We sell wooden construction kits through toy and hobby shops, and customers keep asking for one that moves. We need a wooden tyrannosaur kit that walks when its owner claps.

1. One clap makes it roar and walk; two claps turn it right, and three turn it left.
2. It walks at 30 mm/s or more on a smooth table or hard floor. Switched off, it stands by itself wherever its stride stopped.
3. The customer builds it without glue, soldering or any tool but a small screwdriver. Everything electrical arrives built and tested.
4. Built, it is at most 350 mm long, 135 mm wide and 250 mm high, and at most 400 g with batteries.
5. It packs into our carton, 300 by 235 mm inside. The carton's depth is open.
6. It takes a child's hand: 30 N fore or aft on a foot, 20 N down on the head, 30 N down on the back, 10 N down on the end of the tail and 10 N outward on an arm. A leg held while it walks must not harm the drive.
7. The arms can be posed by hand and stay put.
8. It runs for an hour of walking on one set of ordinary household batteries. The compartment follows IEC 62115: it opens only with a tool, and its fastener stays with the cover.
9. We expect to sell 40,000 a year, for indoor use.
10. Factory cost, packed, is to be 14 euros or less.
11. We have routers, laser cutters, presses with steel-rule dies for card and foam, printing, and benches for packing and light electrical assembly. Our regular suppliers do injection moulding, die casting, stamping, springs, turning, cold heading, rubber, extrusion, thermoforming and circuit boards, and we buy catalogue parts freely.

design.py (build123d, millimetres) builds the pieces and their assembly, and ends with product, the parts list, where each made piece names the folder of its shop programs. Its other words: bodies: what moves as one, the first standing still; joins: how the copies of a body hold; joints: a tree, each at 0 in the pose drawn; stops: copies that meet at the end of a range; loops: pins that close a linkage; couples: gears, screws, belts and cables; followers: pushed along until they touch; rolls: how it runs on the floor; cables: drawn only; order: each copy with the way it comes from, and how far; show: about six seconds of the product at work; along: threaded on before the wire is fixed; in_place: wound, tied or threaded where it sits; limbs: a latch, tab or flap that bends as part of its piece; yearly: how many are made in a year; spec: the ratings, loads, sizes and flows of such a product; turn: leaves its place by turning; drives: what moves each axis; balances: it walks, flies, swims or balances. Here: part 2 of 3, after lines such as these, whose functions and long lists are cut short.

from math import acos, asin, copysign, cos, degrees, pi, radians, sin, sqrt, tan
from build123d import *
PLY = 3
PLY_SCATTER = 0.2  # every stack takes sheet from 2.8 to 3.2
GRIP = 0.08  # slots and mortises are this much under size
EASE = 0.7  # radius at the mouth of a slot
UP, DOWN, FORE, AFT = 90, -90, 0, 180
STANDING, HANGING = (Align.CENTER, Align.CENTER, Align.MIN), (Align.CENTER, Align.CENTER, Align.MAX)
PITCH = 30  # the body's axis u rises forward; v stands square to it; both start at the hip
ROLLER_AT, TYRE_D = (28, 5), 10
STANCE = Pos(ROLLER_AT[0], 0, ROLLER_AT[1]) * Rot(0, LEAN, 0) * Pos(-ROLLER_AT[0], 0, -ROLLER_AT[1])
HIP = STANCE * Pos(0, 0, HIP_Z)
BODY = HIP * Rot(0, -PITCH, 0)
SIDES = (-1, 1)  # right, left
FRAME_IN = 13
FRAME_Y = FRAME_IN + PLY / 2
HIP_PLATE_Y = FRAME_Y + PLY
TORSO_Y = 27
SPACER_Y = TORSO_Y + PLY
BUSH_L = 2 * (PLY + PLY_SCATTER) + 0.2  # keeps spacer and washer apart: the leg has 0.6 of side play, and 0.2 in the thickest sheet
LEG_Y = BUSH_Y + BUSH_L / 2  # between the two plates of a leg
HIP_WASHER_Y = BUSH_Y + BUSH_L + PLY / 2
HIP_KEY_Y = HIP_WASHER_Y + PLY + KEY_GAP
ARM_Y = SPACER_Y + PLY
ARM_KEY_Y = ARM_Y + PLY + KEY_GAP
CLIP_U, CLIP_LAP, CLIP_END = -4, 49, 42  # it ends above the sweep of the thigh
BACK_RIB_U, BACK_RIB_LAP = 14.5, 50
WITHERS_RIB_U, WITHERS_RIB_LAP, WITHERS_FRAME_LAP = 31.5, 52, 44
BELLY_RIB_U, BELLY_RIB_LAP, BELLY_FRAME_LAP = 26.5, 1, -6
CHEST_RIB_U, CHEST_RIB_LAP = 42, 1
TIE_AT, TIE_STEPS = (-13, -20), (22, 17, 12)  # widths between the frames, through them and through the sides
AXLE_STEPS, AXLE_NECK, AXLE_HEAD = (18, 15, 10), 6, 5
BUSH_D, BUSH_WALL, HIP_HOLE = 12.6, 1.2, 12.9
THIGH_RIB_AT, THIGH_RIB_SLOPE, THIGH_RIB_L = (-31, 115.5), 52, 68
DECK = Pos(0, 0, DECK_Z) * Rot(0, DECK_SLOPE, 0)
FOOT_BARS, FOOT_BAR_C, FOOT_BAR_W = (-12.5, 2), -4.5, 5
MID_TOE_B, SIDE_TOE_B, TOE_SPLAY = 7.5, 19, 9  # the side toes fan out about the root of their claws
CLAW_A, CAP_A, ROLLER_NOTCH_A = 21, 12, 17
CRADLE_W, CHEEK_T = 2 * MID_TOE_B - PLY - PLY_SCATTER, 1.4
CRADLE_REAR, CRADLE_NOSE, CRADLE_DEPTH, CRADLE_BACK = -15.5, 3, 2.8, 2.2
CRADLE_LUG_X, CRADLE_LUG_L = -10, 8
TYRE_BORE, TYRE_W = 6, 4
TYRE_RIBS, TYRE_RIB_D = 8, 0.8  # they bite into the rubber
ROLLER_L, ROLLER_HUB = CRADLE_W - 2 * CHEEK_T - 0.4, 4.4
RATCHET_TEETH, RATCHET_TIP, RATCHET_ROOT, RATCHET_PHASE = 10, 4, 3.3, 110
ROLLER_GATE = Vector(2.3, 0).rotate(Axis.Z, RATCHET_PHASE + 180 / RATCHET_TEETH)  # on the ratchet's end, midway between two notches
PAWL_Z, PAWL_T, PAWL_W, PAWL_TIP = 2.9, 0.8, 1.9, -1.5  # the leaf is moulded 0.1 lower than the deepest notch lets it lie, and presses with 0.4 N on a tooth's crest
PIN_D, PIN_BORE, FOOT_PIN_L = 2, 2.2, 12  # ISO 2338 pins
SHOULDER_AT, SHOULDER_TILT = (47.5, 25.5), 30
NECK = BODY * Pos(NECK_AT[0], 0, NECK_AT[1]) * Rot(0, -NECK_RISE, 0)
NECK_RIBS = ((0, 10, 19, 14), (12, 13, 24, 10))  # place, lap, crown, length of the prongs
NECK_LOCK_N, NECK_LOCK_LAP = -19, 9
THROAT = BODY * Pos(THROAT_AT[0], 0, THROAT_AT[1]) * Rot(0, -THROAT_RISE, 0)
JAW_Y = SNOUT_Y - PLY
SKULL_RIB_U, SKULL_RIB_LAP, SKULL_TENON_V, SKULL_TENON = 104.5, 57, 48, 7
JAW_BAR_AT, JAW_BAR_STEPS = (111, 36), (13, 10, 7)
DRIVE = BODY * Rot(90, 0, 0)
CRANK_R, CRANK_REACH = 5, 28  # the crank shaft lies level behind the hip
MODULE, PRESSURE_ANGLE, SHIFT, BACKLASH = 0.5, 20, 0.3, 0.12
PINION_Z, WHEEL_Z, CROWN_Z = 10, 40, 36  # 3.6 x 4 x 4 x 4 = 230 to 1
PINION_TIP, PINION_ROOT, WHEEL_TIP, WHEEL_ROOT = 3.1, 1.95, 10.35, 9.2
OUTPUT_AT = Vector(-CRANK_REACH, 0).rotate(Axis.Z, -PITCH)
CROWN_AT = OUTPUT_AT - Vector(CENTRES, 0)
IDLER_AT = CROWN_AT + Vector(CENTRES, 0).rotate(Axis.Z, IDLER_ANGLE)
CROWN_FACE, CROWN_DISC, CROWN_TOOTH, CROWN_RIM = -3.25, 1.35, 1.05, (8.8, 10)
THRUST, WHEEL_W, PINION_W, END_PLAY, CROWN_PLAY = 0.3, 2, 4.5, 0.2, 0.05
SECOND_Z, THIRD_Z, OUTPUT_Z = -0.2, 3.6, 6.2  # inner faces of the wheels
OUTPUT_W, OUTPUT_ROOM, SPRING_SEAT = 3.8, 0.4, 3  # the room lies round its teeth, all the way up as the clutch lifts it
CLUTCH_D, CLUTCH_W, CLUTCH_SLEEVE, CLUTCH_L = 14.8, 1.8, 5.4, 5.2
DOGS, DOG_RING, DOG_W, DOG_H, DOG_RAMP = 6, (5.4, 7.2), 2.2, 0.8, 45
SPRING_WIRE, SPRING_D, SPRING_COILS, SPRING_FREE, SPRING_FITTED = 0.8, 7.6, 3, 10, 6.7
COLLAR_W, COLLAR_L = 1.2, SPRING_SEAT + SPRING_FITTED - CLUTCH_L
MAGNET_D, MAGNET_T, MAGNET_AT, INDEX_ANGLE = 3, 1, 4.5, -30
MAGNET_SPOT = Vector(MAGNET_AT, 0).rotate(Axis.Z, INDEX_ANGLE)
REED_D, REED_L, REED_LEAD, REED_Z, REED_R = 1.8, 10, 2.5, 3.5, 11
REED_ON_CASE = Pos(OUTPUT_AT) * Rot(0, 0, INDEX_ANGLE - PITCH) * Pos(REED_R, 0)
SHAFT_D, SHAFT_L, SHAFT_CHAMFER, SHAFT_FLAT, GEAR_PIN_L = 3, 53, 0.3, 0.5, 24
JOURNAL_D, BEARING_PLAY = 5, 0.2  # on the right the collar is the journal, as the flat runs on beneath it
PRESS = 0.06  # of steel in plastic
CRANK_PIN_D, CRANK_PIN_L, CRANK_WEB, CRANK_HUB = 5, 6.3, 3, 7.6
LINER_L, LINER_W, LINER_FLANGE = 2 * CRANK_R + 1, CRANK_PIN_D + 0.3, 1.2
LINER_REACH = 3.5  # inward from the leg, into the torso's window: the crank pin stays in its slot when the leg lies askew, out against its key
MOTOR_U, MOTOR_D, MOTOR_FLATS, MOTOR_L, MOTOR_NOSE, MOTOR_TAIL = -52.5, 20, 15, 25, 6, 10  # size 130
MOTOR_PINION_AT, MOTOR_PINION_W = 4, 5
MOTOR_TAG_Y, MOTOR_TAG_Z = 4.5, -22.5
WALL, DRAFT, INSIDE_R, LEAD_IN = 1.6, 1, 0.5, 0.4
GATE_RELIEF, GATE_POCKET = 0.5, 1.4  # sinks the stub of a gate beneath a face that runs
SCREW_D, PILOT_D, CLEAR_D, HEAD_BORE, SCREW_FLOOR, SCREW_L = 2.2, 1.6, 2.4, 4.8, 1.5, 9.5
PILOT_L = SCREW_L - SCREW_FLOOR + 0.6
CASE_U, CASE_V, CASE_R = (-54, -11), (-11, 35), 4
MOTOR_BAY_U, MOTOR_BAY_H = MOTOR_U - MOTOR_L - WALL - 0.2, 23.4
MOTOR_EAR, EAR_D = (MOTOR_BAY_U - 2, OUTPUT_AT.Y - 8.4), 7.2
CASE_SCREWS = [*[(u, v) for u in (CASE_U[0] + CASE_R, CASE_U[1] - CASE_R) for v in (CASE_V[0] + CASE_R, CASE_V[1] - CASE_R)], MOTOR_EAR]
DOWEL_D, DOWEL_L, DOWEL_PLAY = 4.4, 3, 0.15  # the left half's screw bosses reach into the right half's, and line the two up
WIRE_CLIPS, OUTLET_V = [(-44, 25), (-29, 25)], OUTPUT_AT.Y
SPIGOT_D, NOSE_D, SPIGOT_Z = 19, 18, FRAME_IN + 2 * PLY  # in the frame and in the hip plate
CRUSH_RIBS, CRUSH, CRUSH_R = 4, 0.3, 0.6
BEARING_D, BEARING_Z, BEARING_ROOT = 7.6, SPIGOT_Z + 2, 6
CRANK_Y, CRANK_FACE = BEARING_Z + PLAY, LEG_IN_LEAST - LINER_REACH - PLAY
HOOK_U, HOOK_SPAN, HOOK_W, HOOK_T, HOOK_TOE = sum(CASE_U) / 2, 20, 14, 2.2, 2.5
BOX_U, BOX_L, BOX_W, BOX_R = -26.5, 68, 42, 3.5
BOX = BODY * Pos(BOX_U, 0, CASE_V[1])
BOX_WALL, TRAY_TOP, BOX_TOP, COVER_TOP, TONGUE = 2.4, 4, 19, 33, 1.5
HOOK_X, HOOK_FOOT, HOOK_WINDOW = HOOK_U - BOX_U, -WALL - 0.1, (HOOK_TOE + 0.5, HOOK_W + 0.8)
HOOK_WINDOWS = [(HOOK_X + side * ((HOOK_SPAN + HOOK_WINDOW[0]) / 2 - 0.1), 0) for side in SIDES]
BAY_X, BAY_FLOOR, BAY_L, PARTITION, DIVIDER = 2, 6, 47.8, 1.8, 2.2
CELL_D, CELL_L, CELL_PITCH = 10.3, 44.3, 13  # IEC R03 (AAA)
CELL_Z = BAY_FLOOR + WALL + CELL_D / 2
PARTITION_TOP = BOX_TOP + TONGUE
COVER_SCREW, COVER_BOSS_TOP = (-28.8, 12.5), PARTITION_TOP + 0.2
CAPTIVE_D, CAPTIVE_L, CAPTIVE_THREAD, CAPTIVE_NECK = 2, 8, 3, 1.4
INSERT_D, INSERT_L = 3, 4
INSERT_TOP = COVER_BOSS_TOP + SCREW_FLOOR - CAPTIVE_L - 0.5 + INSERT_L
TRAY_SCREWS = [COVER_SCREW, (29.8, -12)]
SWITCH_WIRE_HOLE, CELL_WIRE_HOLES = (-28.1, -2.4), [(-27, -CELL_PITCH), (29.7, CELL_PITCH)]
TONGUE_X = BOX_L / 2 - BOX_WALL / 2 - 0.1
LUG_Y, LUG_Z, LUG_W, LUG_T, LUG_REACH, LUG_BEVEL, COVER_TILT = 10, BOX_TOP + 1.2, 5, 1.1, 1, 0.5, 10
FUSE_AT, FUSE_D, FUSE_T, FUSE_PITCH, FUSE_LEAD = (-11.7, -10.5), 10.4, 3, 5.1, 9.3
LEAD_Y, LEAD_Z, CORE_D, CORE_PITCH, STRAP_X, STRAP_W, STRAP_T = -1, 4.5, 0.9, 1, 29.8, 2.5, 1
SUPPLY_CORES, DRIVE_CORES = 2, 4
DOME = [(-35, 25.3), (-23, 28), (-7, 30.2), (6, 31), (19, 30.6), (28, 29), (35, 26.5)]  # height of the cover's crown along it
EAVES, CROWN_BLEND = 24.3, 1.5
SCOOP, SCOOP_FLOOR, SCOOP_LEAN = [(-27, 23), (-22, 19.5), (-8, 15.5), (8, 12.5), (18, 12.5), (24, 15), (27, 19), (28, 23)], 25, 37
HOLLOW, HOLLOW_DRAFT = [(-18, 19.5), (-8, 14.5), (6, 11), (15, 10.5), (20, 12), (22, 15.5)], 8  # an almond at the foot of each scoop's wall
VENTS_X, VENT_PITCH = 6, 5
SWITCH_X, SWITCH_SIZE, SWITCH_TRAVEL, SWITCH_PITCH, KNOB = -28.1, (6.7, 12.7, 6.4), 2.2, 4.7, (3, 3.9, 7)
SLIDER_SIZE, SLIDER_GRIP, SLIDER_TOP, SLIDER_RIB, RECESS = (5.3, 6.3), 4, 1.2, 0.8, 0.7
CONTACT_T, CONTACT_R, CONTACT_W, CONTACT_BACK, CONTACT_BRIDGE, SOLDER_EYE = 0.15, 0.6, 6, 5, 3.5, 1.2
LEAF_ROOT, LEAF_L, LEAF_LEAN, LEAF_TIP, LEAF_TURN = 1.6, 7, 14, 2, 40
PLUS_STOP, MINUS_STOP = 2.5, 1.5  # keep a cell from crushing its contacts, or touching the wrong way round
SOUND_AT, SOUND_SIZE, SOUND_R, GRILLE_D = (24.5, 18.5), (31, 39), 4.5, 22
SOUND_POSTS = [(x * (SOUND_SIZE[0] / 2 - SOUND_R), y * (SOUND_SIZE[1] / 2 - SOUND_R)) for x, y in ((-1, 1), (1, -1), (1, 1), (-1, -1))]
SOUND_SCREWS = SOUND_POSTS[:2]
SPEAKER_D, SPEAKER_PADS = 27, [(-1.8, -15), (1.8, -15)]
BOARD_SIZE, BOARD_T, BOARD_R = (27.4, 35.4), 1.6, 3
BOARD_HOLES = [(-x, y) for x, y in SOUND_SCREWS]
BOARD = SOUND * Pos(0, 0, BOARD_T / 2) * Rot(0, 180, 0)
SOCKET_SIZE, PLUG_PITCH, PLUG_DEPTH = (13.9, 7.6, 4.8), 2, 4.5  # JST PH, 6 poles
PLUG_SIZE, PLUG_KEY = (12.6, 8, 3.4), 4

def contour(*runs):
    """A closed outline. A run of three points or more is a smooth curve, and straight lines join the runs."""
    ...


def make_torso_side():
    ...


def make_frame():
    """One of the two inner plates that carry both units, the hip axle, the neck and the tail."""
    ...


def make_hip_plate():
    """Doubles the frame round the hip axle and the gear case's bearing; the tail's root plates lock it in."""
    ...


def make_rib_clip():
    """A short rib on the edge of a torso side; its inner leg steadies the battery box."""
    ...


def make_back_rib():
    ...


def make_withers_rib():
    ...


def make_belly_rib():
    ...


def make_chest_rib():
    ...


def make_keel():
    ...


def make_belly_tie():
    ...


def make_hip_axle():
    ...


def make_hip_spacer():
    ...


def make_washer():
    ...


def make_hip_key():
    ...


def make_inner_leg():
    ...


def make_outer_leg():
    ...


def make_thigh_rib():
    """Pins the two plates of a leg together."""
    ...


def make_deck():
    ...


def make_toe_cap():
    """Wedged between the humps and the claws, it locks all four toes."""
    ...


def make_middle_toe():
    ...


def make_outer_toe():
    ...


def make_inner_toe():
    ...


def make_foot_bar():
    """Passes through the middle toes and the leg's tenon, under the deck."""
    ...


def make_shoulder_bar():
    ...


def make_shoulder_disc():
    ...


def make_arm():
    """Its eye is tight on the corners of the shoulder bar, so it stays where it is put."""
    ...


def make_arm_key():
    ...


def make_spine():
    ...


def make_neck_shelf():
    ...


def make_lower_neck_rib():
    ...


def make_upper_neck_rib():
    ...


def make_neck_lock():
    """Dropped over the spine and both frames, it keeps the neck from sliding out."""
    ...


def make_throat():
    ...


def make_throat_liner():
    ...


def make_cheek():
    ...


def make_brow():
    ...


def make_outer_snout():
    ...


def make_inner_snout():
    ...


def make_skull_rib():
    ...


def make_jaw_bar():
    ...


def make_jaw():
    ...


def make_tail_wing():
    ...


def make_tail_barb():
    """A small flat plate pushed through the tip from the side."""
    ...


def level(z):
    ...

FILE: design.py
def post(places, diameter, start, end, draft=DRAFT, mode=Mode.ADD):
    """A round boss or hole that has its diameter at start and widens by the draft toward end."""
    wide = diameter + 2 * abs(end - start) * tan(radians(draft))
    with Locations(*[Plane((*tuple(place)[:2], start), z_dir=(0, 0, end - start)) for place in places]):
        if draft:
            Cone(diameter / 2, wide / 2, abs(end - start), align=STANDING, mode=mode)
        else:
            Cylinder(diameter / 2, abs(end - start), align=STANDING, mode=mode)


def hole(places, diameter, start, end, draft=0):
    post(places, diameter, start, end, draft, Mode.SUBTRACT)


def lead_in(places, diameter, mouth, inward, size=LEAD_IN):
    """Countersinks holes whose mouths lie at that level; inward is the way that they run along z."""
    hole(places, diameter, mouth + inward * size, mouth, 45)


def keyed_bore(start, end):
    """Cuts a press fit for the crank shaft, with the flat on +Y and a lead-in at start."""
    with BuildSketch(level(start)) as section:
        Circle((SHAFT_D - PRESS) / 2)
        with Locations((0, (SHAFT_D - PRESS) / 2 - SHAFT_FLAT)):
            Rectangle(SHAFT_D, SHAFT_D, align=(Align.CENTER, Align.MIN), mode=Mode.SUBTRACT)
    extrude(section.sketch, amount=end - start, dir=(0, 0, 1), mode=Mode.SUBTRACT)
    hole([(0, 0)], SHAFT_D - 2 * SHAFT_FLAT, start + 0.7, start, 45)


def rib(places, size, start, end, draft=DRAFT / 2, mode=Mode.ADD):
    """A rectangular rib or window that has its size at start and widens by the draft toward end."""
    grow = 2 * abs(end - start) * tan(radians(draft))
    for x, y in places:
        ends = [Pos(x, y, z) * Wire.make_rect(size[0] + more, size[1] + more) for z, more in ((start, 0), (end, grow))]
        add(Solid.make_loft(ends, ruled=True), mode=mode)


def spigot(at, diameter):
    """A boss that fills a hole in a frame; its ribs bite into the wood."""
    post([at], diameter, FRAME_IN + PLY, FRAME_IN, DRAFT / 2)
    with Locations(Pos(*tuple(at)[:2], FRAME_IN)), PolarLocations(diameter / 2 - CRUSH_R + CRUSH, CRUSH_RIBS, 180 / CRUSH_RIBS):
        Cone(CRUSH_R, CRUSH_R - CRUSH / 3, PLY, align=STANDING)


def tub(size, radius, start, end, rounded=0):
    """A block with round corners that has its size at start and narrows by the draft toward end, where its edge may be rounded."""
    with BuildPart() as block:
        with BuildSketch(level(start)):
            RectangleRounded(*size, radius)
        extrude(amount=abs(end - start), dir=(0, 0, end - start), taper=DRAFT)
        if rounded:
            fillet(block.edges().group_by(Axis.Z)[-1 if end > start else 0], rounded)
    return block.part


def screw_well(places, floor, mouth, bore=CLEAR_D):
    """A tube that takes a screw's head down to a floor."""
    seat = floor + (SCREW_FLOOR if mouth > floor else -SCREW_FLOOR)
    hole(places, HEAD_BORE, seat, mouth, DRAFT / 2)
    hole(places, bore, floor, seat)


# ================================================================ Gears
def involute_teeth(count, shift, root, tip):
    """A spur outline with one tooth on +X."""
    pitch, angle = MODULE * count / 2, radians(PRESSURE_ANGLE)
    base = pitch * cos(angle)
    involute = lambda a: tan(a) - a
    thickness = MODULE * (pi / 2 + 2 * shift * tan(angle)) - BACKLASH / 2
    half = lambda r: degrees(thickness / (2 * pitch) + involute(angle) - involute(acos(min(base / r, 1))))
    with BuildSketch() as outline:
        with BuildLine():
            for k in range(count):
                spot = lambda r, side, k=k: Vector(r, 0).rotate(Axis.Z, 360 * k / count + side * half(r))
                for side in SIDES:
                    Line(spot(root, side), spot(base, side))
                    ThreePointArc(spot(base, side), spot((base + tip) / 2, side), spot(tip, side))
                Line(spot(tip, -1), spot(tip, 1))
                Line(spot(root, 1), spot(root, -1, k + 1))
        make_face()
    return outline.sketch


def pinion(start, end):
    extrude(Pos(0, 0, start) * involute_teeth(PINION_Z, SHIFT, PINION_ROOT, PINION_TIP), amount=end - start, dir=(0, 0, 1))


def wheel(width):
    extrude(involute_teeth(WHEEL_Z, -SHIFT, WHEEL_ROOT, WHEEL_TIP), amount=width, dir=(0, 0, 1))


def make_motor_pinion():
    with BuildPart() as part:
        pinion(0, MOTOR_PINION_W)
        hole([(0, 0)], PIN_D - PRESS, 0, MOTOR_PINION_W)
    return part.part


def make_crown_gear():
    """Face teeth for the motor's pinion, and a pinion of its own; z = 0 is the root of the face teeth."""
    top = THIRD_Z - THRUST - END_PLAY - CROWN_FACE
    with BuildPart() as part:
        post([(0, 0)], 2 * CROWN_RIM[1], 0, -CROWN_DISC, 0)
        post([(0, 0)], 2 * PINION_ROOT, 0, -CROWN_DISC - THRUST, 0)
        with BuildSketch(Plane.YZ.offset(CROWN_RIM[0])) as section:
            Trapezoid(1, CROWN_TOOTH, 90 - PRESSURE_ANGLE + 1, align=(Align.CENTER, Align.MIN))
        tooth = extrude(section.sketch, amount=CROWN_RIM[1] - CROWN_RIM[0] - 0.05, mode=Mode.PRIVATE)
        with PolarLocations(0, CROWN_Z):
            add(tooth)
        pinion(0, top)
        hole([(0, 0)], PIN_BORE, top, -CROWN_DISC - THRUST)
    return part.part


def make_compound_gear():
    with BuildPart() as part:
        wheel(WHEEL_W)
        pinion(WHEEL_W, WHEEL_W + PINION_W)
        post([(0, 0)], 2 * PINION_ROOT, 0, -THRUST, 0)
        hole([(0, 0)], PIN_BORE, -THRUST, WHEEL_W + PINION_W)
    return part.part


def dogs(play=0, mode=Mode.ADD):
    """A ring of ridges with a ramp on each side, on the clutch's face."""
    with BuildSketch(Plane.YZ.offset(DOG_RING[0] - 4 * play) * Pos(0, CLUTCH_W)) as section:
        Trapezoid(DOG_W + 2 * play, DOG_H + 2 * play, DOG_RAMP, align=(Align.CENTER, Align.MIN))
    dog = extrude(section.sketch, amount=DOG_RING[1] - DOG_RING[0] + 8 * play, mode=Mode.PRIVATE)
    with PolarLocations(0, DOGS, INDEX_ANGLE + 180 / DOGS):
        add(dog, mode=mode)


def make_output_gear():
    """Loose on the clutch's sleeve; the spring presses the grooves in its web on to the clutch's ridges."""
    with BuildPart() as part:
        wheel(OUTPUT_W)
        hole([(0, 0)], CLUTCH_D + 0.4, CLUTCH_W, 0)
        dogs(0.04, Mode.SUBTRACT)
        hole([(0, 0)], SPRING_D + 0.6, SPRING_SEAT, OUTPUT_W)
        hole([(0, 0)], CLUTCH_SLEEVE + 0.2, 0, OUTPUT_W)
    return part.part


def make_clutch():
    """The gear rides over its ridges at about 0.2 N m when a leg is held. The index magnet lies in its face, shut in by the gear's web.
    The shaft's flat clocks it to the cranks, and it is pressed on as far as that flat goes."""
    with BuildPart() as part:
        post([(0, 0)], CLUTCH_D, 0, CLUTCH_W, 0)
        rib([(0, CLUTCH_D / 2)], (CLUTCH_D, 2 * GATE_RELIEF), 0, CLUTCH_W, 0, Mode.SUBTRACT)  # a flat for the gate
        post([(0, 0)], CLUTCH_SLEEVE, 0, CLUTCH_L, 0)
        dogs()
        keyed_bore(0, CLUTCH_L)
        hole([MAGNET_SPOT], MAGNET_D - PRESS, CLUTCH_W, CLUTCH_W - MAGNET_T)
    return part.part


def make_clutch_spring():
    """15 N as fitted, 18 N on top of the ridges."""
    with BuildPart() as part:
        Cylinder(SPRING_D / 2, SPRING_FITTED, align=STANDING)
        Cylinder(SPRING_D / 2 - SPRING_WIRE, SPRING_FITTED, align=STANDING, mode=Mode.SUBTRACT)
    return part.part


def make_spring_collar():
    """Pressed on until it meets the clutch's sleeve, which sets the spring's length. Its outer end runs in the right half of the case."""
    end = BEARING_Z - 0.2 - OUTPUT_Z - CLUTCH_L
    with BuildPart() as part:
        post([(0, 0)], CLUTCH_SLEEVE, 0, COLLAR_L, 0)
        post([(0, 0)], SPRING_D + 1, COLLAR_L, COLLAR_L + COLLAR_W, 0)
        post([(0, 0)], JOURNAL_D, COLLAR_L, end, 0)
        chamfer(part.edges().group_by(Axis.Z)[-1], LEAD_IN)
        keyed_bore(0, end)
    return part.part


def make_crank_shaft():
    """Knurled under both cranks, the clutch and its collar, then hardened and tempered. The knurls carry the torque; two flats in one plane set the angles."""
    with BuildPart() as part:
        Cylinder(SHAFT_D / 2, SHAFT_L)
        chamfer(part.edges().filter_by(GeomType.CIRCLE), SHAFT_CHAMFER)
        for start, outward in ((OUTPUT_Z, Align.MIN), (-BEARING_Z, Align.MAX)):
            with Locations((0, SHAFT_D / 2 - SHAFT_FLAT, start)):
                Box(SHAFT_D, SHAFT_D, SHAFT_L, align=(Align.CENTER, Align.MIN, outward), mode=Mode.SUBTRACT)
    return part.part


def make_crank():
    """z = 0 is the end of the hub that faces the gear case. It is pressed on to the floor of its bore, which leaves the shaft 0.5 of end play.
    The flat stands square to the arm, so two alike cranks on the two ends point opposite ways."""
    face = CRANK_FACE - CRANK_Y
    with BuildPart() as part:
        post([(0, 0)], CRANK_HUB - 0.6, 0, face - CRANK_WEB)
        with BuildSketch(level(face - CRANK_WEB)):
            SlotCenterPoint((CRANK_R / 2, 0), (CRANK_R, 0), CRANK_HUB)
        extrude(amount=CRANK_WEB)
        post([(CRANK_R, 0)], CRANK_PIN_D, face, face + CRANK_PIN_L, 0)
        chamfer(part.edges().group_by(Axis.Z)[-1], LEAD_IN)
        hole([(CRANK_R, 0)], 2, face, face + CRANK_PIN_L, DRAFT)
        keyed_bore(0, SHAFT_L / 2 - CRANK_Y)
    return part.part


def make_slot_liner():
    """Pressed into the inner leg up to its flange, whose back is z = 0; the crank pin slides in it."""
    with BuildPart() as part:
        with BuildSketch(level(-LINER_REACH)):
            SlotCenterToCenter(LINER_L, LINER_W + 2 * WALL)
        extrude(amount=LINER_REACH + PLY - PLY_SCATTER)
        chamfer(part.edges().group_by(Axis.Z)[-1], LEAD_IN)
        with BuildSketch():
            SlotCenterToCenter(LINER_L, LINER_W + 2 * WALL + 2)
        extrude(amount=-LINER_FLANGE)
        fillet(part.faces().filter_by(Plane.XY).sort_by(Axis.Z)[1].inner_wires()[0].edges(), INSIDE_R)
        with BuildSketch():
            SlotCenterToCenter(LINER_L, LINER_W)
        extrude(amount=LINER_REACH, both=True, mode=Mode.SUBTRACT)
        chamfer(part.faces().sort_by(Axis.Z)[0].inner_wires()[0].edges(), LEAD_IN)
    return part.part


def make_hip_bush():
    """Pushed over the flat axle, it gives the leg a round journal. Ribs in its slot grip thin sheet and bed into thick."""
    slot_w, core_r = PLY + PLY_SCATTER, BUSH_D / 2 - BUSH_WALL
    with BuildPart() as part:
        with BuildSketch():
            Circle(BUSH_D / 2)
            Rectangle(slot_w, AXLE_STEPS[2] - GRIP, mode=Mode.SUBTRACT)
        extrude(amount=BUSH_L / 2, both=True)
        chamfer(part.edges().filter_by(GeomType.CIRCLE), LEAD_IN)
        with BuildSketch() as cores:
            Circle(core_r)
            Rectangle(slot_w + 2 * BUSH_WALL, BUSH_D, mode=Mode.SUBTRACT)
            with Locations((core_r, 0)):
                Rectangle(2 * GATE_RELIEF, BUSH_D, mode=Mode.SUBTRACT)
            fillet(cores.vertices(), INSIDE_R)
        extrude(amount=BUSH_L / 2, both=True, mode=Mode.SUBTRACT)
        with GridLocations(slot_w + 2 * (CRUSH_R - CRUSH), AXLE_STEPS[2] / 2, 2, 2):
            Cylinder(CRUSH_R, BUSH_L)
        rib([(BUSH_D / 2, 0)], (2 * GATE_RELIEF, BUSH_D), -BUSH_L / 2, BUSH_L / 2, 0, Mode.SUBTRACT)  # a flat for the gate, on a side that bears no weight
    return part.part


# ================================================================ Gear case
def case_block(inset):
    """The outside of a half case, or its room if the inset is the wall."""
    with BuildPart() as block:
        with BuildSketch():
            with Locations((sum(CASE_U) / 2, sum(CASE_V) / 2)):
                RectangleRounded(CASE_U[1] - CASE_U[0] - 2 * inset, CASE_V[1] - CASE_V[0] - 2 * inset, CASE_R - inset)
            with Locations((MOTOR_BAY_U + inset, OUTPUT_AT.Y)):
                RectangleRounded(40, MOTOR_BAY_H - 2 * inset, WALL + 0.8 - inset, align=(Align.MIN, Align.CENTER))
        extrude(amount=FRAME_IN - inset, taper=DRAFT)
        fillet(block.edges().group_by(Axis.Z)[-1], INSIDE_R if inset else 2 * INSIDE_R)
    return block.part


def case_half(crown_stop, idler_stop, journal, bearing_root):
    """Builds what both halves share, from the parting at z = 0 outward. The stops are where the bosses meet the gears; the bearing begins at its root."""
    floor, axis = FRAME_IN - WALL, OUTPUT_AT.Y
    add(case_block(0))
    post([MOTOR_EAR], EAR_D, 0, FRAME_IN - 2 * INSIDE_R, -DRAFT)
    spigot(OUTPUT_AT, SPIGOT_D)
    post([OUTPUT_AT], NOSE_D, FRAME_IN + PLY, SPIGOT_Z, -DRAFT)
    chamfer(edges().group_by(Axis.Z)[-1], 0.4)
    add(case_block(WALL), mode=Mode.SUBTRACT)
    hole([OUTPUT_AT], NOSE_D - 2 * WALL, SPIGOT_Z - WALL, floor, DRAFT)
    post([OUTPUT_AT], BEARING_D, BEARING_Z, SPIGOT_Z)
    post([OUTPUT_AT], journal + 2 * WALL, bearing_root, SPIGOT_Z)
    hole([OUTPUT_AT], journal + BEARING_PLAY, BEARING_Z, bearing_root, DRAFT / 2)
    lead_in([OUTPUT_AT], journal + BEARING_PLAY, bearing_root, 1, 0.6)
    for place, stop in ((CROWN_AT, crown_stop), (IDLER_AT, idler_stop)):
        post([place], 4.2, stop, floor)
        hole([place], PIN_D, GEAR_PIN_L / 2 + 0.1, stop, DRAFT / 2)
        lead_in([place], PIN_D, stop, 1, 0.5)
    rib([(MOTOR_U + 0.2 + 0.7, axis)], (1.4, 12), 0, floor)  # motor bulkhead
    rib([(MOTOR_U - MOTOR_L / 2 + 1, axis)], (14, 1.2), MOTOR_FLATS / 2, floor)  # bears on the motor's flat
    with Locations(Plane.YZ.offset(MOTOR_U) * Pos(axis, 0)):
        Cylinder(MOTOR_NOSE / 2, 2, align=STANDING, mode=Mode.SUBTRACT)
    with Locations(Plane.YZ.offset(MOTOR_BAY_U) * Pos(axis, 0)):
        Cylinder(MOTOR_TAIL / 2, WALL + 0.3, align=STANDING, mode=Mode.SUBTRACT)
    rib([(HOOK_U, CASE_V[1] - WALL / 2)], (HOOK_SPAN, 2 * WALL), HOOK_W / 2, 0, DRAFT, Mode.SUBTRACT)  # takes the tray's hooks
    rib([(HOOK_U, CASE_V[1] - WALL / 2)], (HOOK_SPAN, 2 * WALL), 0.8, 0, 45, Mode.SUBTRACT)


def make_right_case():
    floor, crown_stop = FRAME_IN - WALL, THIRD_Z + WHEEL_W + PINION_W + END_PLAY
    with BuildPart() as part:
        case_half(crown_stop, SECOND_Z + WHEEL_W + PINION_W + END_PLAY, JOURNAL_D, SPIGOT_Z - WALL)
        hole([OUTPUT_AT], 2 * (WHEEL_TIP + OUTPUT_ROOM), floor, crown_stop)
        post(CASE_SCREWS[:-1], HEAD_BORE + 2, 0, floor)
        screw_well(CASE_SCREWS, DOWEL_L, FRAME_IN)
        hole(CASE_SCREWS, DOWEL_D + DOWEL_PLAY, DOWEL_L, 0)
        lead_in(CASE_SCREWS, DOWEL_D + DOWEL_PLAY, 0, 1, 0.3)
    return part.part


def make_left_case():
    """All goes into this half from above: the pins stand in deep holes and the shaft in a long bearing, and the wires lie in open clips and an open slot."""
    floor = FRAME_IN - WALL
    with BuildPart() as part:
        case_half(-CROWN_FACE + CROWN_DISC + THRUST + CROWN_PLAY, -SECOND_Z + THRUST + END_PLAY, SHAFT_D, BEARING_ROOT)
        post(CASE_SCREWS, DOWEL_D, 0, -DOWEL_L, 0)
        chamfer(part.edges().group_by(Axis.Z)[0], LEAD_IN)
        post(CASE_SCREWS[:-1], 5.4, 0, floor)
        hole(CASE_SCREWS, PILOT_D, PILOT_L - DOWEL_L, -DOWEL_L, DRAFT / 2)
        hole(CASE_SCREWS, 2.4, PILOT_L - DOWEL_L + 1.2, FRAME_IN, DRAFT)
        with Locations(REED_ON_CASE):  # carries the reed switch
            rib([(0, 0)], (1.4, 4.4), -REED_Z, floor)
            rib([(0, 0)], (4.4, 1.2), -REED_Z + REED_D, floor)
            with Locations(Plane.YZ * Pos(0, -REED_Z)):
                Cylinder(REED_D / 2 + 0.02, 4, mode=Mode.SUBTRACT)
        rib([(u, v + side * 1.2) for u, v in WIRE_CLIPS for side in SIDES], (3, 1.2), floor - 3.5, floor)
        rib([(CASE_U[1] - WALL / 2, OUTLET_V)], (2 * WALL, CORE_D + 0.2), DRIVE_CORES * CORE_PITCH + 0.1, 0, DRAFT, Mode.SUBTRACT)
        mirror(about=Plane.XY, mode=Mode.REPLACE)
    return part.part


# ================================================================ Battery box
def box_block(inset, start, end, rounded=0):
    """A slice of the box, whose sides lean in both ways from the cover's seam."""
    inset += abs(start - BOX_TOP) * tan(radians(DRAFT))
    return tub((BOX_L - 2 * inset, BOX_W - 2 * inset), BOX_R - inset, start, end, rounded)


def box_room(inset, start, end, rounded=0):
    """A hollow that opens at start and narrows toward end."""
    return tub((BOX_L - 2 * inset, BOX_W - 2 * inset), BOX_R - inset, start, end, rounded)


def make_tray():
    """The floor of the battery box; two hooks beneath it are caught between the halves of the gear case."""
    with BuildPart() as part:
        add(box_block(0, TRAY_TOP, 0, INSIDE_R))
        add(box_room(BOX_WALL, TRAY_TOP, WALL, INSIDE_R), mode=Mode.SUBTRACT)
        rib([(0, side * (BOX_W / 2 - BOX_WALL - 0.7)) for side in SIDES], (40, 1.2), TRAY_TOP + TONGUE, WALL)  # locate the bay
        post(TRAY_SCREWS, HEAD_BORE + 2.2, TRAY_TOP, WALL, 0)
        screw_well(TRAY_SCREWS, TRAY_TOP, 0)
        for side in SIDES:
            heel = HOOK_X + side * (HOOK_SPAN / 2 - 0.1)
            rib([(heel - side * HOOK_T / 2, 0)], (HOOK_T, HOOK_W - 0.2), HOOK_FOOT, 0, 0)
            rib([(heel + side * (HOOK_TOE - HOOK_T) / 2, 0)], (HOOK_TOE + HOOK_T, HOOK_W - 0.2), HOOK_FOOT, HOOK_FOOT - WALL, 0)
        rib(HOOK_WINDOWS, HOOK_WINDOW, 0, WALL, 0, Mode.SUBTRACT)
    return part.part


def make_battery_bay():
    floor, inside = BAY_FLOOR + WALL, BOX_W - 2 * BOX_WALL
    with BuildPart() as part:
        add(box_block(0, BOX_TOP, TRAY_TOP))
        add(box_room(BOX_WALL / 2 + 0.1, BOX_TOP, PARTITION_TOP))
        add(box_room(BOX_WALL, PARTITION_TOP, floor, INSIDE_R), mode=Mode.SUBTRACT)
        add(box_room(BOX_WALL, TRAY_TOP, BAY_FLOOR), mode=Mode.SUBTRACT)
        for side in SIDES:  # all that is inside
            x = BAY_X + side * (BAY_L + PARTITION) / 2
            rib([(x, 0)], (PARTITION, inside + 0.4), PARTITION_TOP - PARTITION / 2, floor)
            with Locations(Plane.XZ * Pos(x, PARTITION_TOP - PARTITION / 2)):
                Cylinder(PARTITION / 2, inside + 0.4)
            guides = [(x, k * CELL_PITCH + edge * (CONTACT_W / 2 + 0.9)) for k in (-1, 0, 1) for edge in SIDES]  # beside the contacts
            rib(guides, (PARTITION, 1.6), PARTITION_TOP + 0.5, PARTITION_TOP - PARTITION / 2, 0)
            rib([(BAY_X, side * CELL_PITCH / 2)], (BAY_L, DIVIDER), CELL_Z + 1, floor)
            for k in (-1, 0, 1):
                stop = PLUS_STOP if (side > 0) == (k == 0) else MINUS_STOP
                rib([(BAY_X + side * (BAY_L - stop + 0.5) / 2, k * CELL_PITCH + edge * (CONTACT_W / 2 + 0.8)) for edge in SIDES], (stop + 0.5, 1.2), CELL_Z + 1, floor)
            rib([(TONGUE_X - LUG_T / 2, side * LUG_Y)], (LUG_T, LUG_W), LUG_Z + LUG_T, PARTITION_TOP - 1, 0)
            with BuildSketch(Plane.XZ * Pos(TONGUE_X, LUG_Z, side * LUG_Y)):
                Polygon((0, 0), (LUG_REACH, LUG_BEVEL), (LUG_REACH, LUG_T), (0, LUG_T), align=None)
            extrude(amount=LUG_W / 2, both=True)
            cheek, reach = SWITCH_X - 1.3, 4.8  # the switch stands on two ledges, between two cheeks
            rib([(cheek, side * (SWITCH_SIZE[1] / 2 + 0.25))], (reach, 2.5), PARTITION_TOP - SWITCH_SIZE[2], floor)
            rib([(cheek, side * (SWITCH_SIZE[1] / 2 + 0.78))], (reach - 0.2, 1.4), PARTITION_TOP, PARTITION_TOP - SWITCH_SIZE[2])
        post(TRAY_SCREWS[1:], 5, TRAY_TOP + PILOT_L + 1.2, floor)
        post([COVER_SCREW], 2 * INSERT_D, COVER_BOSS_TOP, floor, DRAFT / 2)
        post(TRAY_SCREWS, 5, TRAY_TOP, BAY_FLOOR, 0)
        hole(TRAY_SCREWS, PILOT_D, TRAY_TOP + PILOT_L, TRAY_TOP, DRAFT / 2)
        hole([COVER_SCREW], INSERT_D - PRESS, INSERT_TOP - INSERT_L, INSERT_TOP)
        hole([COVER_SCREW], INSERT_D + 0.2, INSERT_TOP, COVER_BOSS_TOP, DRAFT)
        hole(CELL_WIRE_HOLES, 2.6, BAY_FLOOR, floor)
        hole([SWITCH_WIRE_HOLE], 4.4, BAY_FLOOR, floor)
        rib([(BOX_L / 2 - BOX_WALL / 2, LEAD_Y)], (2 * BOX_WALL, 3), BAY_FLOOR - 0.3, TRAY_TOP, 0, Mode.SUBTRACT)  # lets the lead out
    return part.part


def crown(drop):
    """The cover's arched top, lowered by drop."""
    half = BOX_W / 2 + 1
    with BuildPart() as vault:
        for x, top in DOME:
            with BuildSketch(Plane.YZ.offset(x)):
                with BuildLine():
                    arc = ThreePointArc((-half, EAVES - drop), (0, top - drop), (half, EAVES - drop))
                    Polyline(arc @ 1, (half, BOX_TOP - 1), (-half, BOX_TOP - 1), arc @ 0)
                make_face()
        loft()
    return vault.part


def scoops(drop):
    """Cuts a scoop in each shoulder, with a steeper hollow in its wall; all is lowered by drop."""
    for side in SIDES:
        for line, lean, shift in ((SCOOP, SCOOP_LEAN, 0.6 * drop), (HOLLOW, HOLLOW_DRAFT, 0.8 * drop)):
            edge = [(x, side * (y - shift)) for x, y in line]
            floor = Pos(0, 0, SCOOP_FLOOR - drop) * contour(edge, [(edge[-1][0], side * 40), (edge[0][0], side * 40)])
            extrude(floor, amount=10, dir=Vector(0, 0, 1).rotate(Axis.X, side * lean), mode=Mode.SUBTRACT)


def dome(drop):
    with BuildPart() as top:
        add(crown(drop))
        scoops(drop)
    return top.part


def cover_room():
    with BuildPart() as room:
        add(box_room(BOX_WALL, BOX_TOP, COVER_TOP))
        add(dome(2), mode=Mode.INTERSECT)
        add(box_room(BOX_WALL / 2, BOX_TOP, COVER_BOSS_TOP))
    return room.part


def make_battery_cover():
    """Its rear end lifts first, straight off the slider; then it slips forward off the lugs."""
    window = (SLIDER_SIZE[0] + 1.1, SLIDER_SIZE[1] + SWITCH_TRAVEL + 0.8)
    with BuildPart() as part:
        add(box_block(0, BOX_TOP, COVER_TOP))
        add(crown(0), mode=Mode.INTERSECT)
        fillet(part.faces().sort_by(Axis.Z)[-1].edges(), CROWN_BLEND)
        scoops(0)
        add(cover_room(), mode=Mode.SUBTRACT)
        with BuildPart() as inside:
            post([COVER_SCREW], HEAD_BORE + 2.2, COVER_BOSS_TOP, COVER_TOP)
            rib([(x, 0) for x in (-15, 20)], (1.2, 2 * CELL_PITCH + 5), CELL_Z + CELL_D / 2 + 0.2, COVER_TOP)  # hold the cells down
            add(dome(1).fuse(box_block(1, BOX_TOP, TRAY_TOP)), mode=Mode.INTERSECT)
        screw_well([COVER_SCREW], COVER_BOSS_TOP, COVER_TOP, CAPTIVE_D)  # tapped
        with BuildSketch(level(BOX_TOP)):
            with Locations((VENTS_X, 0)), GridLocations(VENT_PITCH, 0, 4, 1):
                SlotOverall(9, 1.8, rotation=90)
            with Locations((SWITCH_X - 0.1, 0)):
                RectangleRounded(*window, 0.8)
        extrude(amount=COVER_TOP - BOX_TOP, mode=Mode.SUBTRACT)
        with BuildPart(mode=Mode.SUBTRACT):  # the recess round the slider
            with BuildSketch(level(PARTITION_TOP)):
                with Locations((SWITCH_X + 0.6, 0)):
                    RectangleRounded(window[0] + 3, window[1] + 3, 2)
            extrude(amount=COVER_TOP - PARTITION_TOP)
            add(crown(RECESS), mode=Mode.SUBTRACT)
        rib([(BOX_L / 2, side * LUG_Y) for side in SIDES], (2 * BOX_WALL + 0.4, LUG_W + 0.6), LUG_Z - 0.1, LUG_Z + LUG_T + 0.3, 0, Mode.SUBTRACT)
    return part.part

def make_slider():
    """A ribbed cap, pressed on to the switch's knob; z = 0 is the knob's top."""
    with BuildPart() as part:
        add(tub(SLIDER_SIZE, 0.6, -SLIDER_GRIP, SLIDER_TOP))
        rib([(0, 0)], [size - PRESS for size in KNOB[:2]], 0, -SLIDER_GRIP, 0, Mode.SUBTRACT)
        rib([(0, 0)], [size - PRESS for size in KNOB[:2]], LEAD_IN - SLIDER_GRIP, -SLIDER_GRIP, 15, Mode.SUBTRACT)
        rib([(0, k * 2.2) for k in (-1, 0, 1)], (SLIDER_SIZE[0] - 1.2, 0.8), SLIDER_TOP + SLIDER_RIB, SLIDER_TOP, 15)
    return part.part


def contact_path():
    """The middle of a contact's strip: up the back of the partition, over it, and down into the leaf that meets the cell."""
    t = CONTACT_T / 2
    knee = Vector(t, -LEAF_ROOT) + Vector(0, -LEAF_L).rotate(Axis.Z, LEAF_LEAN)
    tip = knee + Vector(0, -LEAF_TIP).rotate(Axis.Z, LEAF_LEAN - LEAF_TURN)
    return [Vector(-PARTITION - t, -CONTACT_BACK), Vector(-PARTITION - t, t), Vector(t, t), Vector(t, -LEAF_ROOT), knee, tip]


def contact(places):
    """Builds a clip with a leaf at each place; a bridge behind the partition joins them."""
    with BuildSketch(Plane.XZ) as section:
        with BuildLine():
            FilletPolyline(*contact_path(), radius=CONTACT_R + CONTACT_T / 2)
        trace(line_width=CONTACT_T)
    strap = extrude(section.sketch, amount=CONTACT_W / 2, both=True, mode=Mode.PRIVATE)
    with Locations(*[(0, y) for y in places]):
        add(strap)
    with Locations((-PARTITION, 0, -CONTACT_BACK)):
        Box(CONTACT_T, max(places) - min(places) + CONTACT_W, CONTACT_BRIDGE, align=(Align.MAX, Align.CENTER, Align.MIN))


def make_end_contact():
    with BuildPart() as part:
        contact([0])
        with Locations(Plane.YZ * Pos(0, -CONTACT_BACK + CONTACT_BRIDGE / 2, -PARTITION)):
            Cylinder(SOLDER_EYE / 2, 1, mode=Mode.SUBTRACT)
    return part.part


def make_link_contact():
    with BuildPart() as part:
        contact([-CELL_PITCH / 2, CELL_PITCH / 2])
    return part.part


# ================================================================ Sound unit
def sound_shell():
    """Builds what both shells share, from the parting at z = 0 outward; the grille's boss sits in the frame."""
    floor, top = FRAME_IN - WALL, FRAME_IN + PLY
    add(tub(SOUND_SIZE, SOUND_R, 0, FRAME_IN))
    spigot((0, 0), GRILLE_D)
    add(tub([size - 2 * WALL for size in SOUND_SIZE], SOUND_R - WALL, 0, floor, INSIDE_R), mode=Mode.SUBTRACT)
    hole([(0, 0)], GRILLE_D - 2 * WALL, top - WALL, floor, DRAFT)
    rings = [(0, 0)] + [Vector(radius, 0).rotate(Axis.Z, 360 * k / count) for radius, count in ((3.6, 6), (7.2, 12)) for k in range(count)]
    hole(rings, 1.8, floor, top)


def make_speaker_shell():
    floor = FRAME_IN - WALL
    with BuildPart() as part:
        sound_shell()
        post(SOUND_POSTS, 6.2, BOARD_T / 2, floor)
        hole(SOUND_POSTS, PILOT_D, floor, BOARD_T / 2, DRAFT / 2)
        rib([(0, side * (SPEAKER_D / 2 + 0.75)) for side in SIDES], (8, 1.2), floor - 2.5, floor, 0)
    return part.part


def make_microphone_shell():
    floor, sides = FRAME_IN - WALL, SOUND_POSTS[2:]
    with BuildPart() as part:
        sound_shell()
        post(SOUND_SCREWS, HEAD_BORE + 2, BOARD_T / 2, floor)
        screw_well(SOUND_SCREWS, BOARD_T / 2, FRAME_IN)
        post(sides, 6.2, BOARD_T / 2, floor)
        hole(sides, 3, floor, BOARD_T / 2, DRAFT)
        rib([(0, SOUND_SIZE[1] / 2 - WALL / 2)], (SOCKET_SIZE[0] + 0.4, 2 * WALL), BOARD_T / 2 + SOCKET_SIZE[2] + 0.2, 0, DRAFT, Mode.SUBTRACT)
        mirror(about=Plane.XY, mode=Mode.REPLACE)
    return part.part


def make_board():
    with BuildPart() as part:
        with BuildSketch():
            RectangleRounded(*BOARD_SIZE, BOARD_R)
            with Locations(*BOARD_HOLES):
                Circle(CLEAR_D / 2, mode=Mode.SUBTRACT)
        extrude(amount=BOARD_T)
    return part.part


# ================================================================ One-way wheel units, built at the factory
def make_roller():
    """The ratchet's steep faces meet the pawl when the foot is pushed back."""
    step = 360 / RATCHET_TEETH
    with BuildPart() as part:
        with BuildSketch(level(-ROLLER_L / 2)):
            Polygon(*[Vector(r, 0).rotate(Axis.Z, RATCHET_PHASE + k * step + turn) for k in range(RATCHET_TEETH)
                      for r, turn in ((RATCHET_TIP - 0.05, -5), (RATCHET_TIP, 0), (RATCHET_ROOT, 0))], align=None)
        extrude(amount=(ROLLER_L - TYRE_W) / 2)
        post([(0, 0)], TYRE_BORE + GRIP, -TYRE_W / 2, TYRE_W / 2, 0)
        with PolarLocations(TYRE_BORE / 2, TYRE_RIBS):
            Cylinder(TYRE_RIB_D / 2, TYRE_W)
        post([(0, 0)], ROLLER_HUB, TYRE_W / 2, ROLLER_L / 2, 0)
        hole([(0, 0)], PIN_BORE, -ROLLER_L / 2, ROLLER_L / 2)
        hole([ROLLER_GATE], GATE_POCKET, GATE_RELIEF - ROLLER_L / 2, -ROLLER_L / 2)
    return part.part


def make_tyre():
    with BuildPart() as part:
        Cylinder(TYRE_D / 2, TYRE_W)
        Cylinder(TYRE_BORE / 2, TYRE_W, mode=Mode.SUBTRACT)
    return part.part


def make_cradle():
    """Carries a roller between the middle toes, by a lug in each. Its leaf is the pawl, and springs down on the ratchet."""
    inside, back = CRADLE_W - 2 * CHEEK_T, CRADLE_REAR + CRADLE_BACK
    leaf_y, drop = (ROLLER_L - PAWL_W) / 2, PAWL_Z + CRADLE_DEPTH
    with BuildPart() as part:
        with BuildSketch(level(PAWL_Z)):
            with Locations((CRADLE_REAR, 0)):
                Rectangle(CRADLE_NOSE - CRADLE_REAR, CRADLE_W, align=(Align.MIN, Align.CENTER))
            with Locations((back, 0)):
                Rectangle(CRADLE_NOSE - back, inside, align=(Align.MIN, Align.CENTER), mode=Mode.SUBTRACT)
        extrude(amount=-drop, taper=DRAFT / 2)
        fillet(part.edges().filter_by(Axis.Y).group_by(Axis.Z)[0].group_by(Axis.X)[-1], CRADLE_DEPTH)
        with BuildSketch(level(PAWL_Z)):
            with Locations(*[(CRADLE_LUG_X, side * (CRADLE_W + PLY - 1) / 2) for side in SIDES]):
                RectangleRounded(CRADLE_LUG_L, PLY + 1 - 2 * PLY_SCATTER, EASE)
        extrude(amount=-PLY)
        rib([(-RATCHET_TIP + 0.5, -inside / 2 + 0.8)], (1.2, 2.4), PAWL_Z - PLY, PAWL_Z)  # a roller that is the wrong way round can't pass it
        with Locations((CRADLE_REAR, leaf_y, PAWL_Z)):
            Box(PAWL_TIP - CRADLE_REAR, PAWL_W, PAWL_T, align=(Align.MIN, Align.CENTER, Align.MIN))
            Box(CRADLE_BACK, PAWL_W + 2, 2 * PAWL_T, align=(Align.MIN, Align.CENTER, Align.MIN))
        Cylinder((PIN_D - PRESS) / 2, CRADLE_W, rotation=(90, 0, 0), mode=Mode.SUBTRACT)
        with Locations(Plane.XZ.offset(LEAD_IN - CRADLE_W / 2)):
            Cone((PIN_D - PRESS) / 2 + LEAD_IN, (PIN_D - PRESS) / 2, LEAD_IN, align=HANGING, mode=Mode.SUBTRACT)
    return part.part


# ================================================================ Bought parts
def make_pin(length):
    with BuildPart() as part:
        Cylinder(PIN_D / 2, length, align=STANDING)
        chamfer(part.edges().filter_by(GeomType.CIRCLE), 0.2)
    return part.part


def make_screw():
    with BuildPart() as part:
        with BuildSketch(Plane.XZ):
            Polygon((0, -SCREW_L), (0.2, -SCREW_L), (SCREW_D / 2, 1.76 - SCREW_L), (SCREW_D / 2, 0), (2.1, 0), (2.1, 1.05), (1.4, 1.83), (0, 1.83), align=None)
        revolve(axis=Axis.Z)
        with BuildSketch(level(1)):
            Rectangle(2.2, 0.5)
            Rectangle(0.5, 2.2)
        extrude(amount=1, mode=Mode.SUBTRACT)
    return part.part


def make_cover_screw():
    with BuildPart() as part:
        with BuildSketch(Plane.XZ):
            thread, neck = CAPTIVE_THREAD - CAPTIVE_L, CAPTIVE_NECK / 2
            Polygon((0, -CAPTIVE_L), (0.75, -CAPTIVE_L), (CAPTIVE_D / 2, 0.25 - CAPTIVE_L), (CAPTIVE_D / 2, thread), (neck, thread), (neck, 0),
                    (2, 0), (2, 0.7), (1.2, 1.6), (0, 1.6), align=None)
        revolve(axis=Axis.Z)
        with BuildSketch(level(0.8)):
            Rectangle(2, 0.5)
            Rectangle(0.5, 2)
        extrude(amount=1, mode=Mode.SUBTRACT)
    return part.part


def make_insert():
    with BuildPart() as part:
        Cylinder(INSERT_D / 2, INSERT_L, align=HANGING)
        Cylinder(CAPTIVE_D / 2, INSERT_L, align=HANGING, mode=Mode.SUBTRACT)
    return part.part


def make_cell():
    with BuildPart() as part:
        Cylinder(CELL_D / 2, CELL_L - 1.2, align=STANDING)
        chamfer(part.edges().filter_by(GeomType.CIRCLE), 0.4)
        Cylinder(1.85, CELL_L, align=STANDING)
    return part.part


def make_motor():
    with BuildPart() as part:
        with BuildSketch():
            Circle(MOTOR_D / 2)
            Rectangle(MOTOR_FLATS, MOTOR_D, mode=Mode.INTERSECT)
        extrude(amount=-MOTOR_L)
        post([(0, 0)], MOTOR_NOSE, 0, 1.6, 0)
        post([(0, 0)], MOTOR_TAIL, 0, -MOTOR_L - 2, 0)
        with Locations(*[(MOTOR_FLATS / 2, side * MOTOR_TAG_Y, MOTOR_TAG_Z) for side in SIDES]):
            Box(4, 0.3, 2)
        hole([(0, 0)], PIN_D + 0.06, 2, -MOTOR_L - 2)
    return part.part


def make_armature():
    with BuildPart() as part:
        post([(0, 0)], PIN_D, -MOTOR_L - 2, 9.5, 0)
    return part.part


def make_motor_capacitor():
    with BuildPart() as part:
        Box(2.4, 3.6, 3)
        fillet(part.edges(), 0.8)
        Cylinder(0.25, 2 * MOTOR_TAG_Y - 0.3, rotation=(90, 0, 0))
    return part.part


def make_magnet():
    with BuildPart() as part:
        Cylinder(MAGNET_D / 2, MAGNET_T, align=STANDING)
        chamfer(part.edges().filter_by(GeomType.CIRCLE), 0.15)
    return part.part


def make_reed():
    with BuildPart() as part:
        Cylinder(REED_D / 2, REED_L)
        fillet(part.edges().filter_by(GeomType.CIRCLE), 0.6)
        Cylinder(0.2, REED_L + 2 * REED_LEAD)
    return part.part


def make_fuse():
    """A radial disc in an epoxy coat, lying on its face."""
    with BuildPart() as part:
        Cylinder(FUSE_D / 2, FUSE_T, align=STANDING)
        fillet(part.edges().filter_by(GeomType.CIRCLE), 1)
        with Locations(*[(0, side * FUSE_PITCH / 2, FUSE_T / 2) for side in SIDES]):
            Cylinder(0.25, FUSE_LEAD, rotation=(0, -90, 0), align=STANDING)
    return part.part


def make_cable_tie(cores):
    """Drawn tight round the cores; too big for their outlet, it takes any pull on the lead."""
    bundle = (cores - 1) * CORE_PITCH + CORE_D
    with BuildPart() as part:
        with BuildSketch(Plane.YZ):
            SlotOverall(bundle + 2 * STRAP_T, CORE_D + 2 * STRAP_T)
            with Locations((bundle / 2 + 0.3, -0.4)):
                Rectangle(4, 3.7, align=(Align.MIN, Align.CENTER))
            SlotOverall(bundle, CORE_D, mode=Mode.SUBTRACT)
        extrude(amount=STRAP_W / 2, both=True)
    return part.part


def make_switch():
    """z = 0 is the top of its frame."""
    with BuildPart() as part:
        Box(*SWITCH_SIZE, align=HANGING)
        with GridLocations(0, SWITCH_PITCH, 1, 3):
            Box(1.3, 0.8, SWITCH_SIZE[2] + 4, align=HANGING)
        Box(KNOB[0] + 0.1, KNOB[1] + SWITCH_TRAVEL, 1, align=HANGING, mode=Mode.SUBTRACT)
        with Locations((0, 0, -0.5)):
            Box(5.5, 11.5, 3.1, align=HANGING, mode=Mode.SUBTRACT)
    return part.part


def make_switch_knob():
    with BuildPart() as part:
        with Locations((0, 0, -0.55)):
            Box(5.4, 8.5, 3, align=HANGING)
        Box(KNOB[0], KNOB[1], 1, align=HANGING)
        Box(*KNOB, align=STANDING)
    return part.part


def make_speaker():
    """z = 0 is the rim; the magnet is behind it."""
    with BuildPart() as part:
        with BuildSketch(Plane.XZ):
            Polygon((0, -0.8), (5, -1.4), (12, -0.4), (12, 0), (SPEAKER_D / 2, 0), (SPEAKER_D / 2, -2), (7, -3), (7, -5), (0, -5), align=None)
        revolve(axis=Axis.Z)
    return part.part


def make_socket():
    """Lies on the board with its mouth at y = 0."""
    with BuildPart() as part:
        Box(*SOCKET_SIZE, align=(Align.CENTER, Align.MAX, Align.MIN))
        with Locations((0, 0, SOCKET_SIZE[2] / 2)):
            Box(PLUG_SIZE[0] - PRESS, PLUG_DEPTH, PLUG_SIZE[2], align=(Align.CENTER, Align.MAX, Align.CENTER), mode=Mode.SUBTRACT)
            Box(PLUG_KEY, PLUG_DEPTH, SOCKET_SIZE[2], align=(Align.CENTER, Align.MAX, Align.MIN), mode=Mode.SUBTRACT)
    return part.part


def make_plug():
    with BuildPart() as part:
        with Locations((0, -PLUG_DEPTH, SOCKET_SIZE[2] / 2)):
            Box(*PLUG_SIZE, align=(Align.CENTER, Align.MIN, Align.CENTER))
            Box(PLUG_KEY, PLUG_SIZE[1], SOCKET_SIZE[2] / 2, align=(Align.CENTER, Align.MIN, Align.MIN))
    return part.part


# ================================================================ Places
def beside(y, frame=BODY):
    """For a plate drawn in the side view."""
    return frame * Pos(0, y, 0) * Rot(90, 0, 0)


def athwart(at, heading=UP, frame=BODY):
    """For a plate drawn with X across the animal and Y along heading."""
    return frame * Pos(at[0], 0, at[1]) * Rot(0, 90 - heading, 0) * Plane.YZ.location


def facing(side):
    """Turns a cross plate over for the right side."""
    return Rot(0, 0 if side > 0 else 180, 0)


def side_toe(foot, fan):
    """For a side toe of a foot; fan is the side of the foot that it stands on."""
    swing = DECK * Pos(CLAW_A, fan * SIDE_TOE_B) * Rot(0, 0, fan * TOE_SPLAY) * Pos(-CLAW_A, 0) * DECK.inverse()
    return beside(0, STANCE * Pos(0, foot * LEG_Y) * swing)


def meshed(driven_at, driven_turn, at):
    """How far a pinion is turned to mesh with a wheel."""
    line = Vector(1, 0).get_signed_angle(at - driven_at, Vector(0, 0, 1))
    return line + 180 + 180 / PINION_Z - (driven_turn - line) * WHEEL_Z / PINION_Z


def point(frame, *at):
    return [round(c, 3) for c in (frame * Pos(*at)).position]


def way(frame, *along):
    return [round(c, 5) for c in (frame * Pos(*along)).position - frame.position]


FEET = [STANCE * Pos(0, side * LEG_Y) for side in SIDES]
WHEELS = [foot * Pos(ROLLER_AT[0], 0, ROLLER_AT[1]) for foot in FEET]
CRANKS = [HIP * Pos(-CRANK_REACH, 0, 0) * Rot(0, 0, turn) for turn in (0, 180)]
THIRD_TURN = meshed(OUTPUT_AT, -PITCH, CROWN_AT)
SECOND_TURN = meshed(CROWN_AT, THIRD_TURN, IDLER_AT)
CROWN_TURN = meshed(IDLER_AT, SECOND_TURN, CROWN_AT)
MOTOR_TURN = 180 / PINION_Z - (CROWN_TURN - 180) * CROWN_Z / PINION_Z
SHAFT = beside(0, CRANKS[0])
CLUTCH = SHAFT * Pos(0, 0, OUTPUT_Z)
REED = DRIVE * REED_ON_CASE * Pos(0, 0, REED_Z) * Rot(0, 90, 0)
BAY = BOX * Pos(BAY_X, 0)
CONTACT_ROWS = [BAY * Rot(0, 0, turn) * Pos(-BAY_L / 2, 0, PARTITION_TOP) for turn in (0, 180)]
CASE_STRAP_U = CASE_U[1] - WALL - STRAP_W / 2 - 0.3
SWITCH = BOX * Pos(SWITCH_X, 0, PARTITION_TOP)
SOCKET = BOARD * Pos(0, BOARD_SIZE[1] / 2, BOARD_T)

if __name__ == "__main__":
    torso_side, frame, hip_plate, rib_clip, washer, hip_key = make_torso_side(), make_frame(), make_hip_plate(), make_rib_clip(), make_washer(), make_hip_key()
    inner_leg, outer_leg, thigh_rib, deck, toe_cap, foot_bar = make_inner_leg(), make_outer_leg(), make_thigh_rib(), make_deck(), make_toe_cap(), make_foot_bar()
    middle_toe, outer_toe, inner_toe, roller, tyre, cradle = make_middle_toe(), make_outer_toe(), make_inner_toe(), make_roller(), make_tyre(), make_cradle()
    shoulder_disc, arm, arm_key, tail_wing, tail_barb = make_shoulder_disc(), make_arm(), make_arm_key(), make_tail_wing(), make_tail_barb()
    cheek, brow, outer_snout, inner_snout, jaw = make_cheek(), make_brow(), make_outer_snout(), make_inner_snout(), make_jaw()
    compound_gear, crank, end_contact, link_contact, cell = make_compound_gear(), make_crank(), make_end_contact(), make_link_contact(), make_cell()
    slot_liner, gear_pin, foot_pin, screw = make_slot_liner(), make_pin(GEAR_PIN_L), make_pin(FOOT_PIN_L), make_screw()
    hip_spacer, hip_bush = make_hip_spacer(), make_hip_bush()

    assembly = Compound(children=[
        *[beside(side * FRAME_Y) * frame for side in SIDES],  # Frame
        *[beside(side * HIP_PLATE_Y) * hip_plate for side in SIDES],  # Hip plate
        *[beside(side * TORSO_Y) * torso_side for side in SIDES],  # Torso side
        *[Pos(0, side * TORSO_Y) * athwart((CLIP_U, 0)) * facing(side) * rib_clip for side in SIDES],  # Rib clip
        athwart((BACK_RIB_U, 0)) * make_back_rib(),  # Back rib-1
        athwart((WITHERS_RIB_U, 0)) * make_withers_rib(),  # Withers rib-1
        athwart((BELLY_RIB_U, 0)) * make_belly_rib(),  # Belly rib-1
        athwart((CHEST_RIB_U, 0)) * make_chest_rib(),  # Chest rib-1
        beside(0) * make_keel(),  # Keel-1
        athwart(TIE_AT, FORE) * make_belly_tie(),  # Belly tie-1
        athwart((0, 0), UP, HIP) * make_hip_axle(),  # Hip axle-1
        *[beside(side * SPACER_Y, HIP) * hip_spacer for side in SIDES],  # Hip spacer
        *[beside(side * LEG_Y, HIP) * hip_bush for side in SIDES],  # Hip bush
        *[beside(side * HIP_WASHER_Y, HIP) * washer for side in SIDES],  # Washer
        *[beside(side * HIP_KEY_Y, HIP) * hip_key for side in SIDES],  # Hip key
        *[beside(side * (LEG_Y - PLY / 2), STANCE) * inner_leg for side in SIDES],  # Inner leg
        *[beside(PLY - LEG_Y, place) * slot_liner for place in CRANKS],  # Slot liner
        *[beside(side * (LEG_Y + PLY / 2), STANCE) * outer_leg for side in SIDES],  # Outer leg
        *[Pos(0, side * (LEG_Y + PLY)) * athwart(THIGH_RIB_AT, -THIGH_RIB_SLOPE, STANCE) * facing(side) * thigh_rib for side in SIDES],  # Thigh rib
        *[athwart((0, 0), FORE, foot * DECK) * deck for foot in FEET],  # Deck
        *[athwart((0, PLY), FORE, foot * DECK) * toe_cap for foot in FEET],  # Toe cap
        *[beside(side * MID_TOE_B, foot) * middle_toe for foot in FEET for side in SIDES],  # Middle toe
        *[side_toe(side, side) * outer_toe for side in SIDES],  # Outer toe
        *[side_toe(side, -side) * inner_toe for side in SIDES],  # Inner toe
        *[athwart((a, FOOT_BAR_C), FORE, foot * DECK) * foot_bar for foot in FEET for a in FOOT_BARS],  # Foot bar
        *[unit * cradle for unit in WHEELS],  # Cradle
        *[beside(0, unit) * roller for unit in WHEELS],  # Roller
        *[beside(0, unit) * tyre for unit in WHEELS],  # Tyre
        *[beside(FOOT_PIN_L / 2, unit) * foot_pin for unit in WHEELS],  # Foot pin
        athwart(SHOULDER_AT, SHOULDER_TILT) * make_shoulder_bar(),  # Shoulder bar-1
        *[beside(side * SPACER_Y) * Pos(*SHOULDER_AT) * shoulder_disc for side in SIDES],  # Shoulder disc
        *[beside(side * ARM_Y) * arm for side in SIDES],  # Arm
        *[beside(side * ARM_KEY_Y) * Pos(*SHOULDER_AT) * Rot(0, 0, SHOULDER_TILT) * arm_key for side in SIDES],  # Arm key
        beside(0) * make_spine(),  # Spine-1
        athwart((0, 0), FORE, NECK) * make_neck_shelf(),  # Neck shelf-1
        athwart((NECK_RIBS[0][0], 0), UP, NECK) * make_lower_neck_rib(),  # Lower neck rib-1
        athwart((NECK_RIBS[1][0], 0), UP, NECK) * make_upper_neck_rib(),  # Upper neck rib-1
        athwart((NECK_LOCK_N, 0), UP, NECK) * make_neck_lock(),  # Neck lock-1
        athwart((0, PLY), FORE, THROAT) * make_throat_liner(),  # Throat liner-1
        athwart((0, 0), FORE, THROAT) * make_throat(),  # Throat-1
        athwart((SKULL_RIB_U, 0)) * make_skull_rib(),  # Skull rib-1
        athwart(JAW_BAR_AT, FORE) * make_jaw_bar(),  # Jaw bar-1
        *[beside(side * JAW_Y) * jaw for side in SIDES],  # Jaw
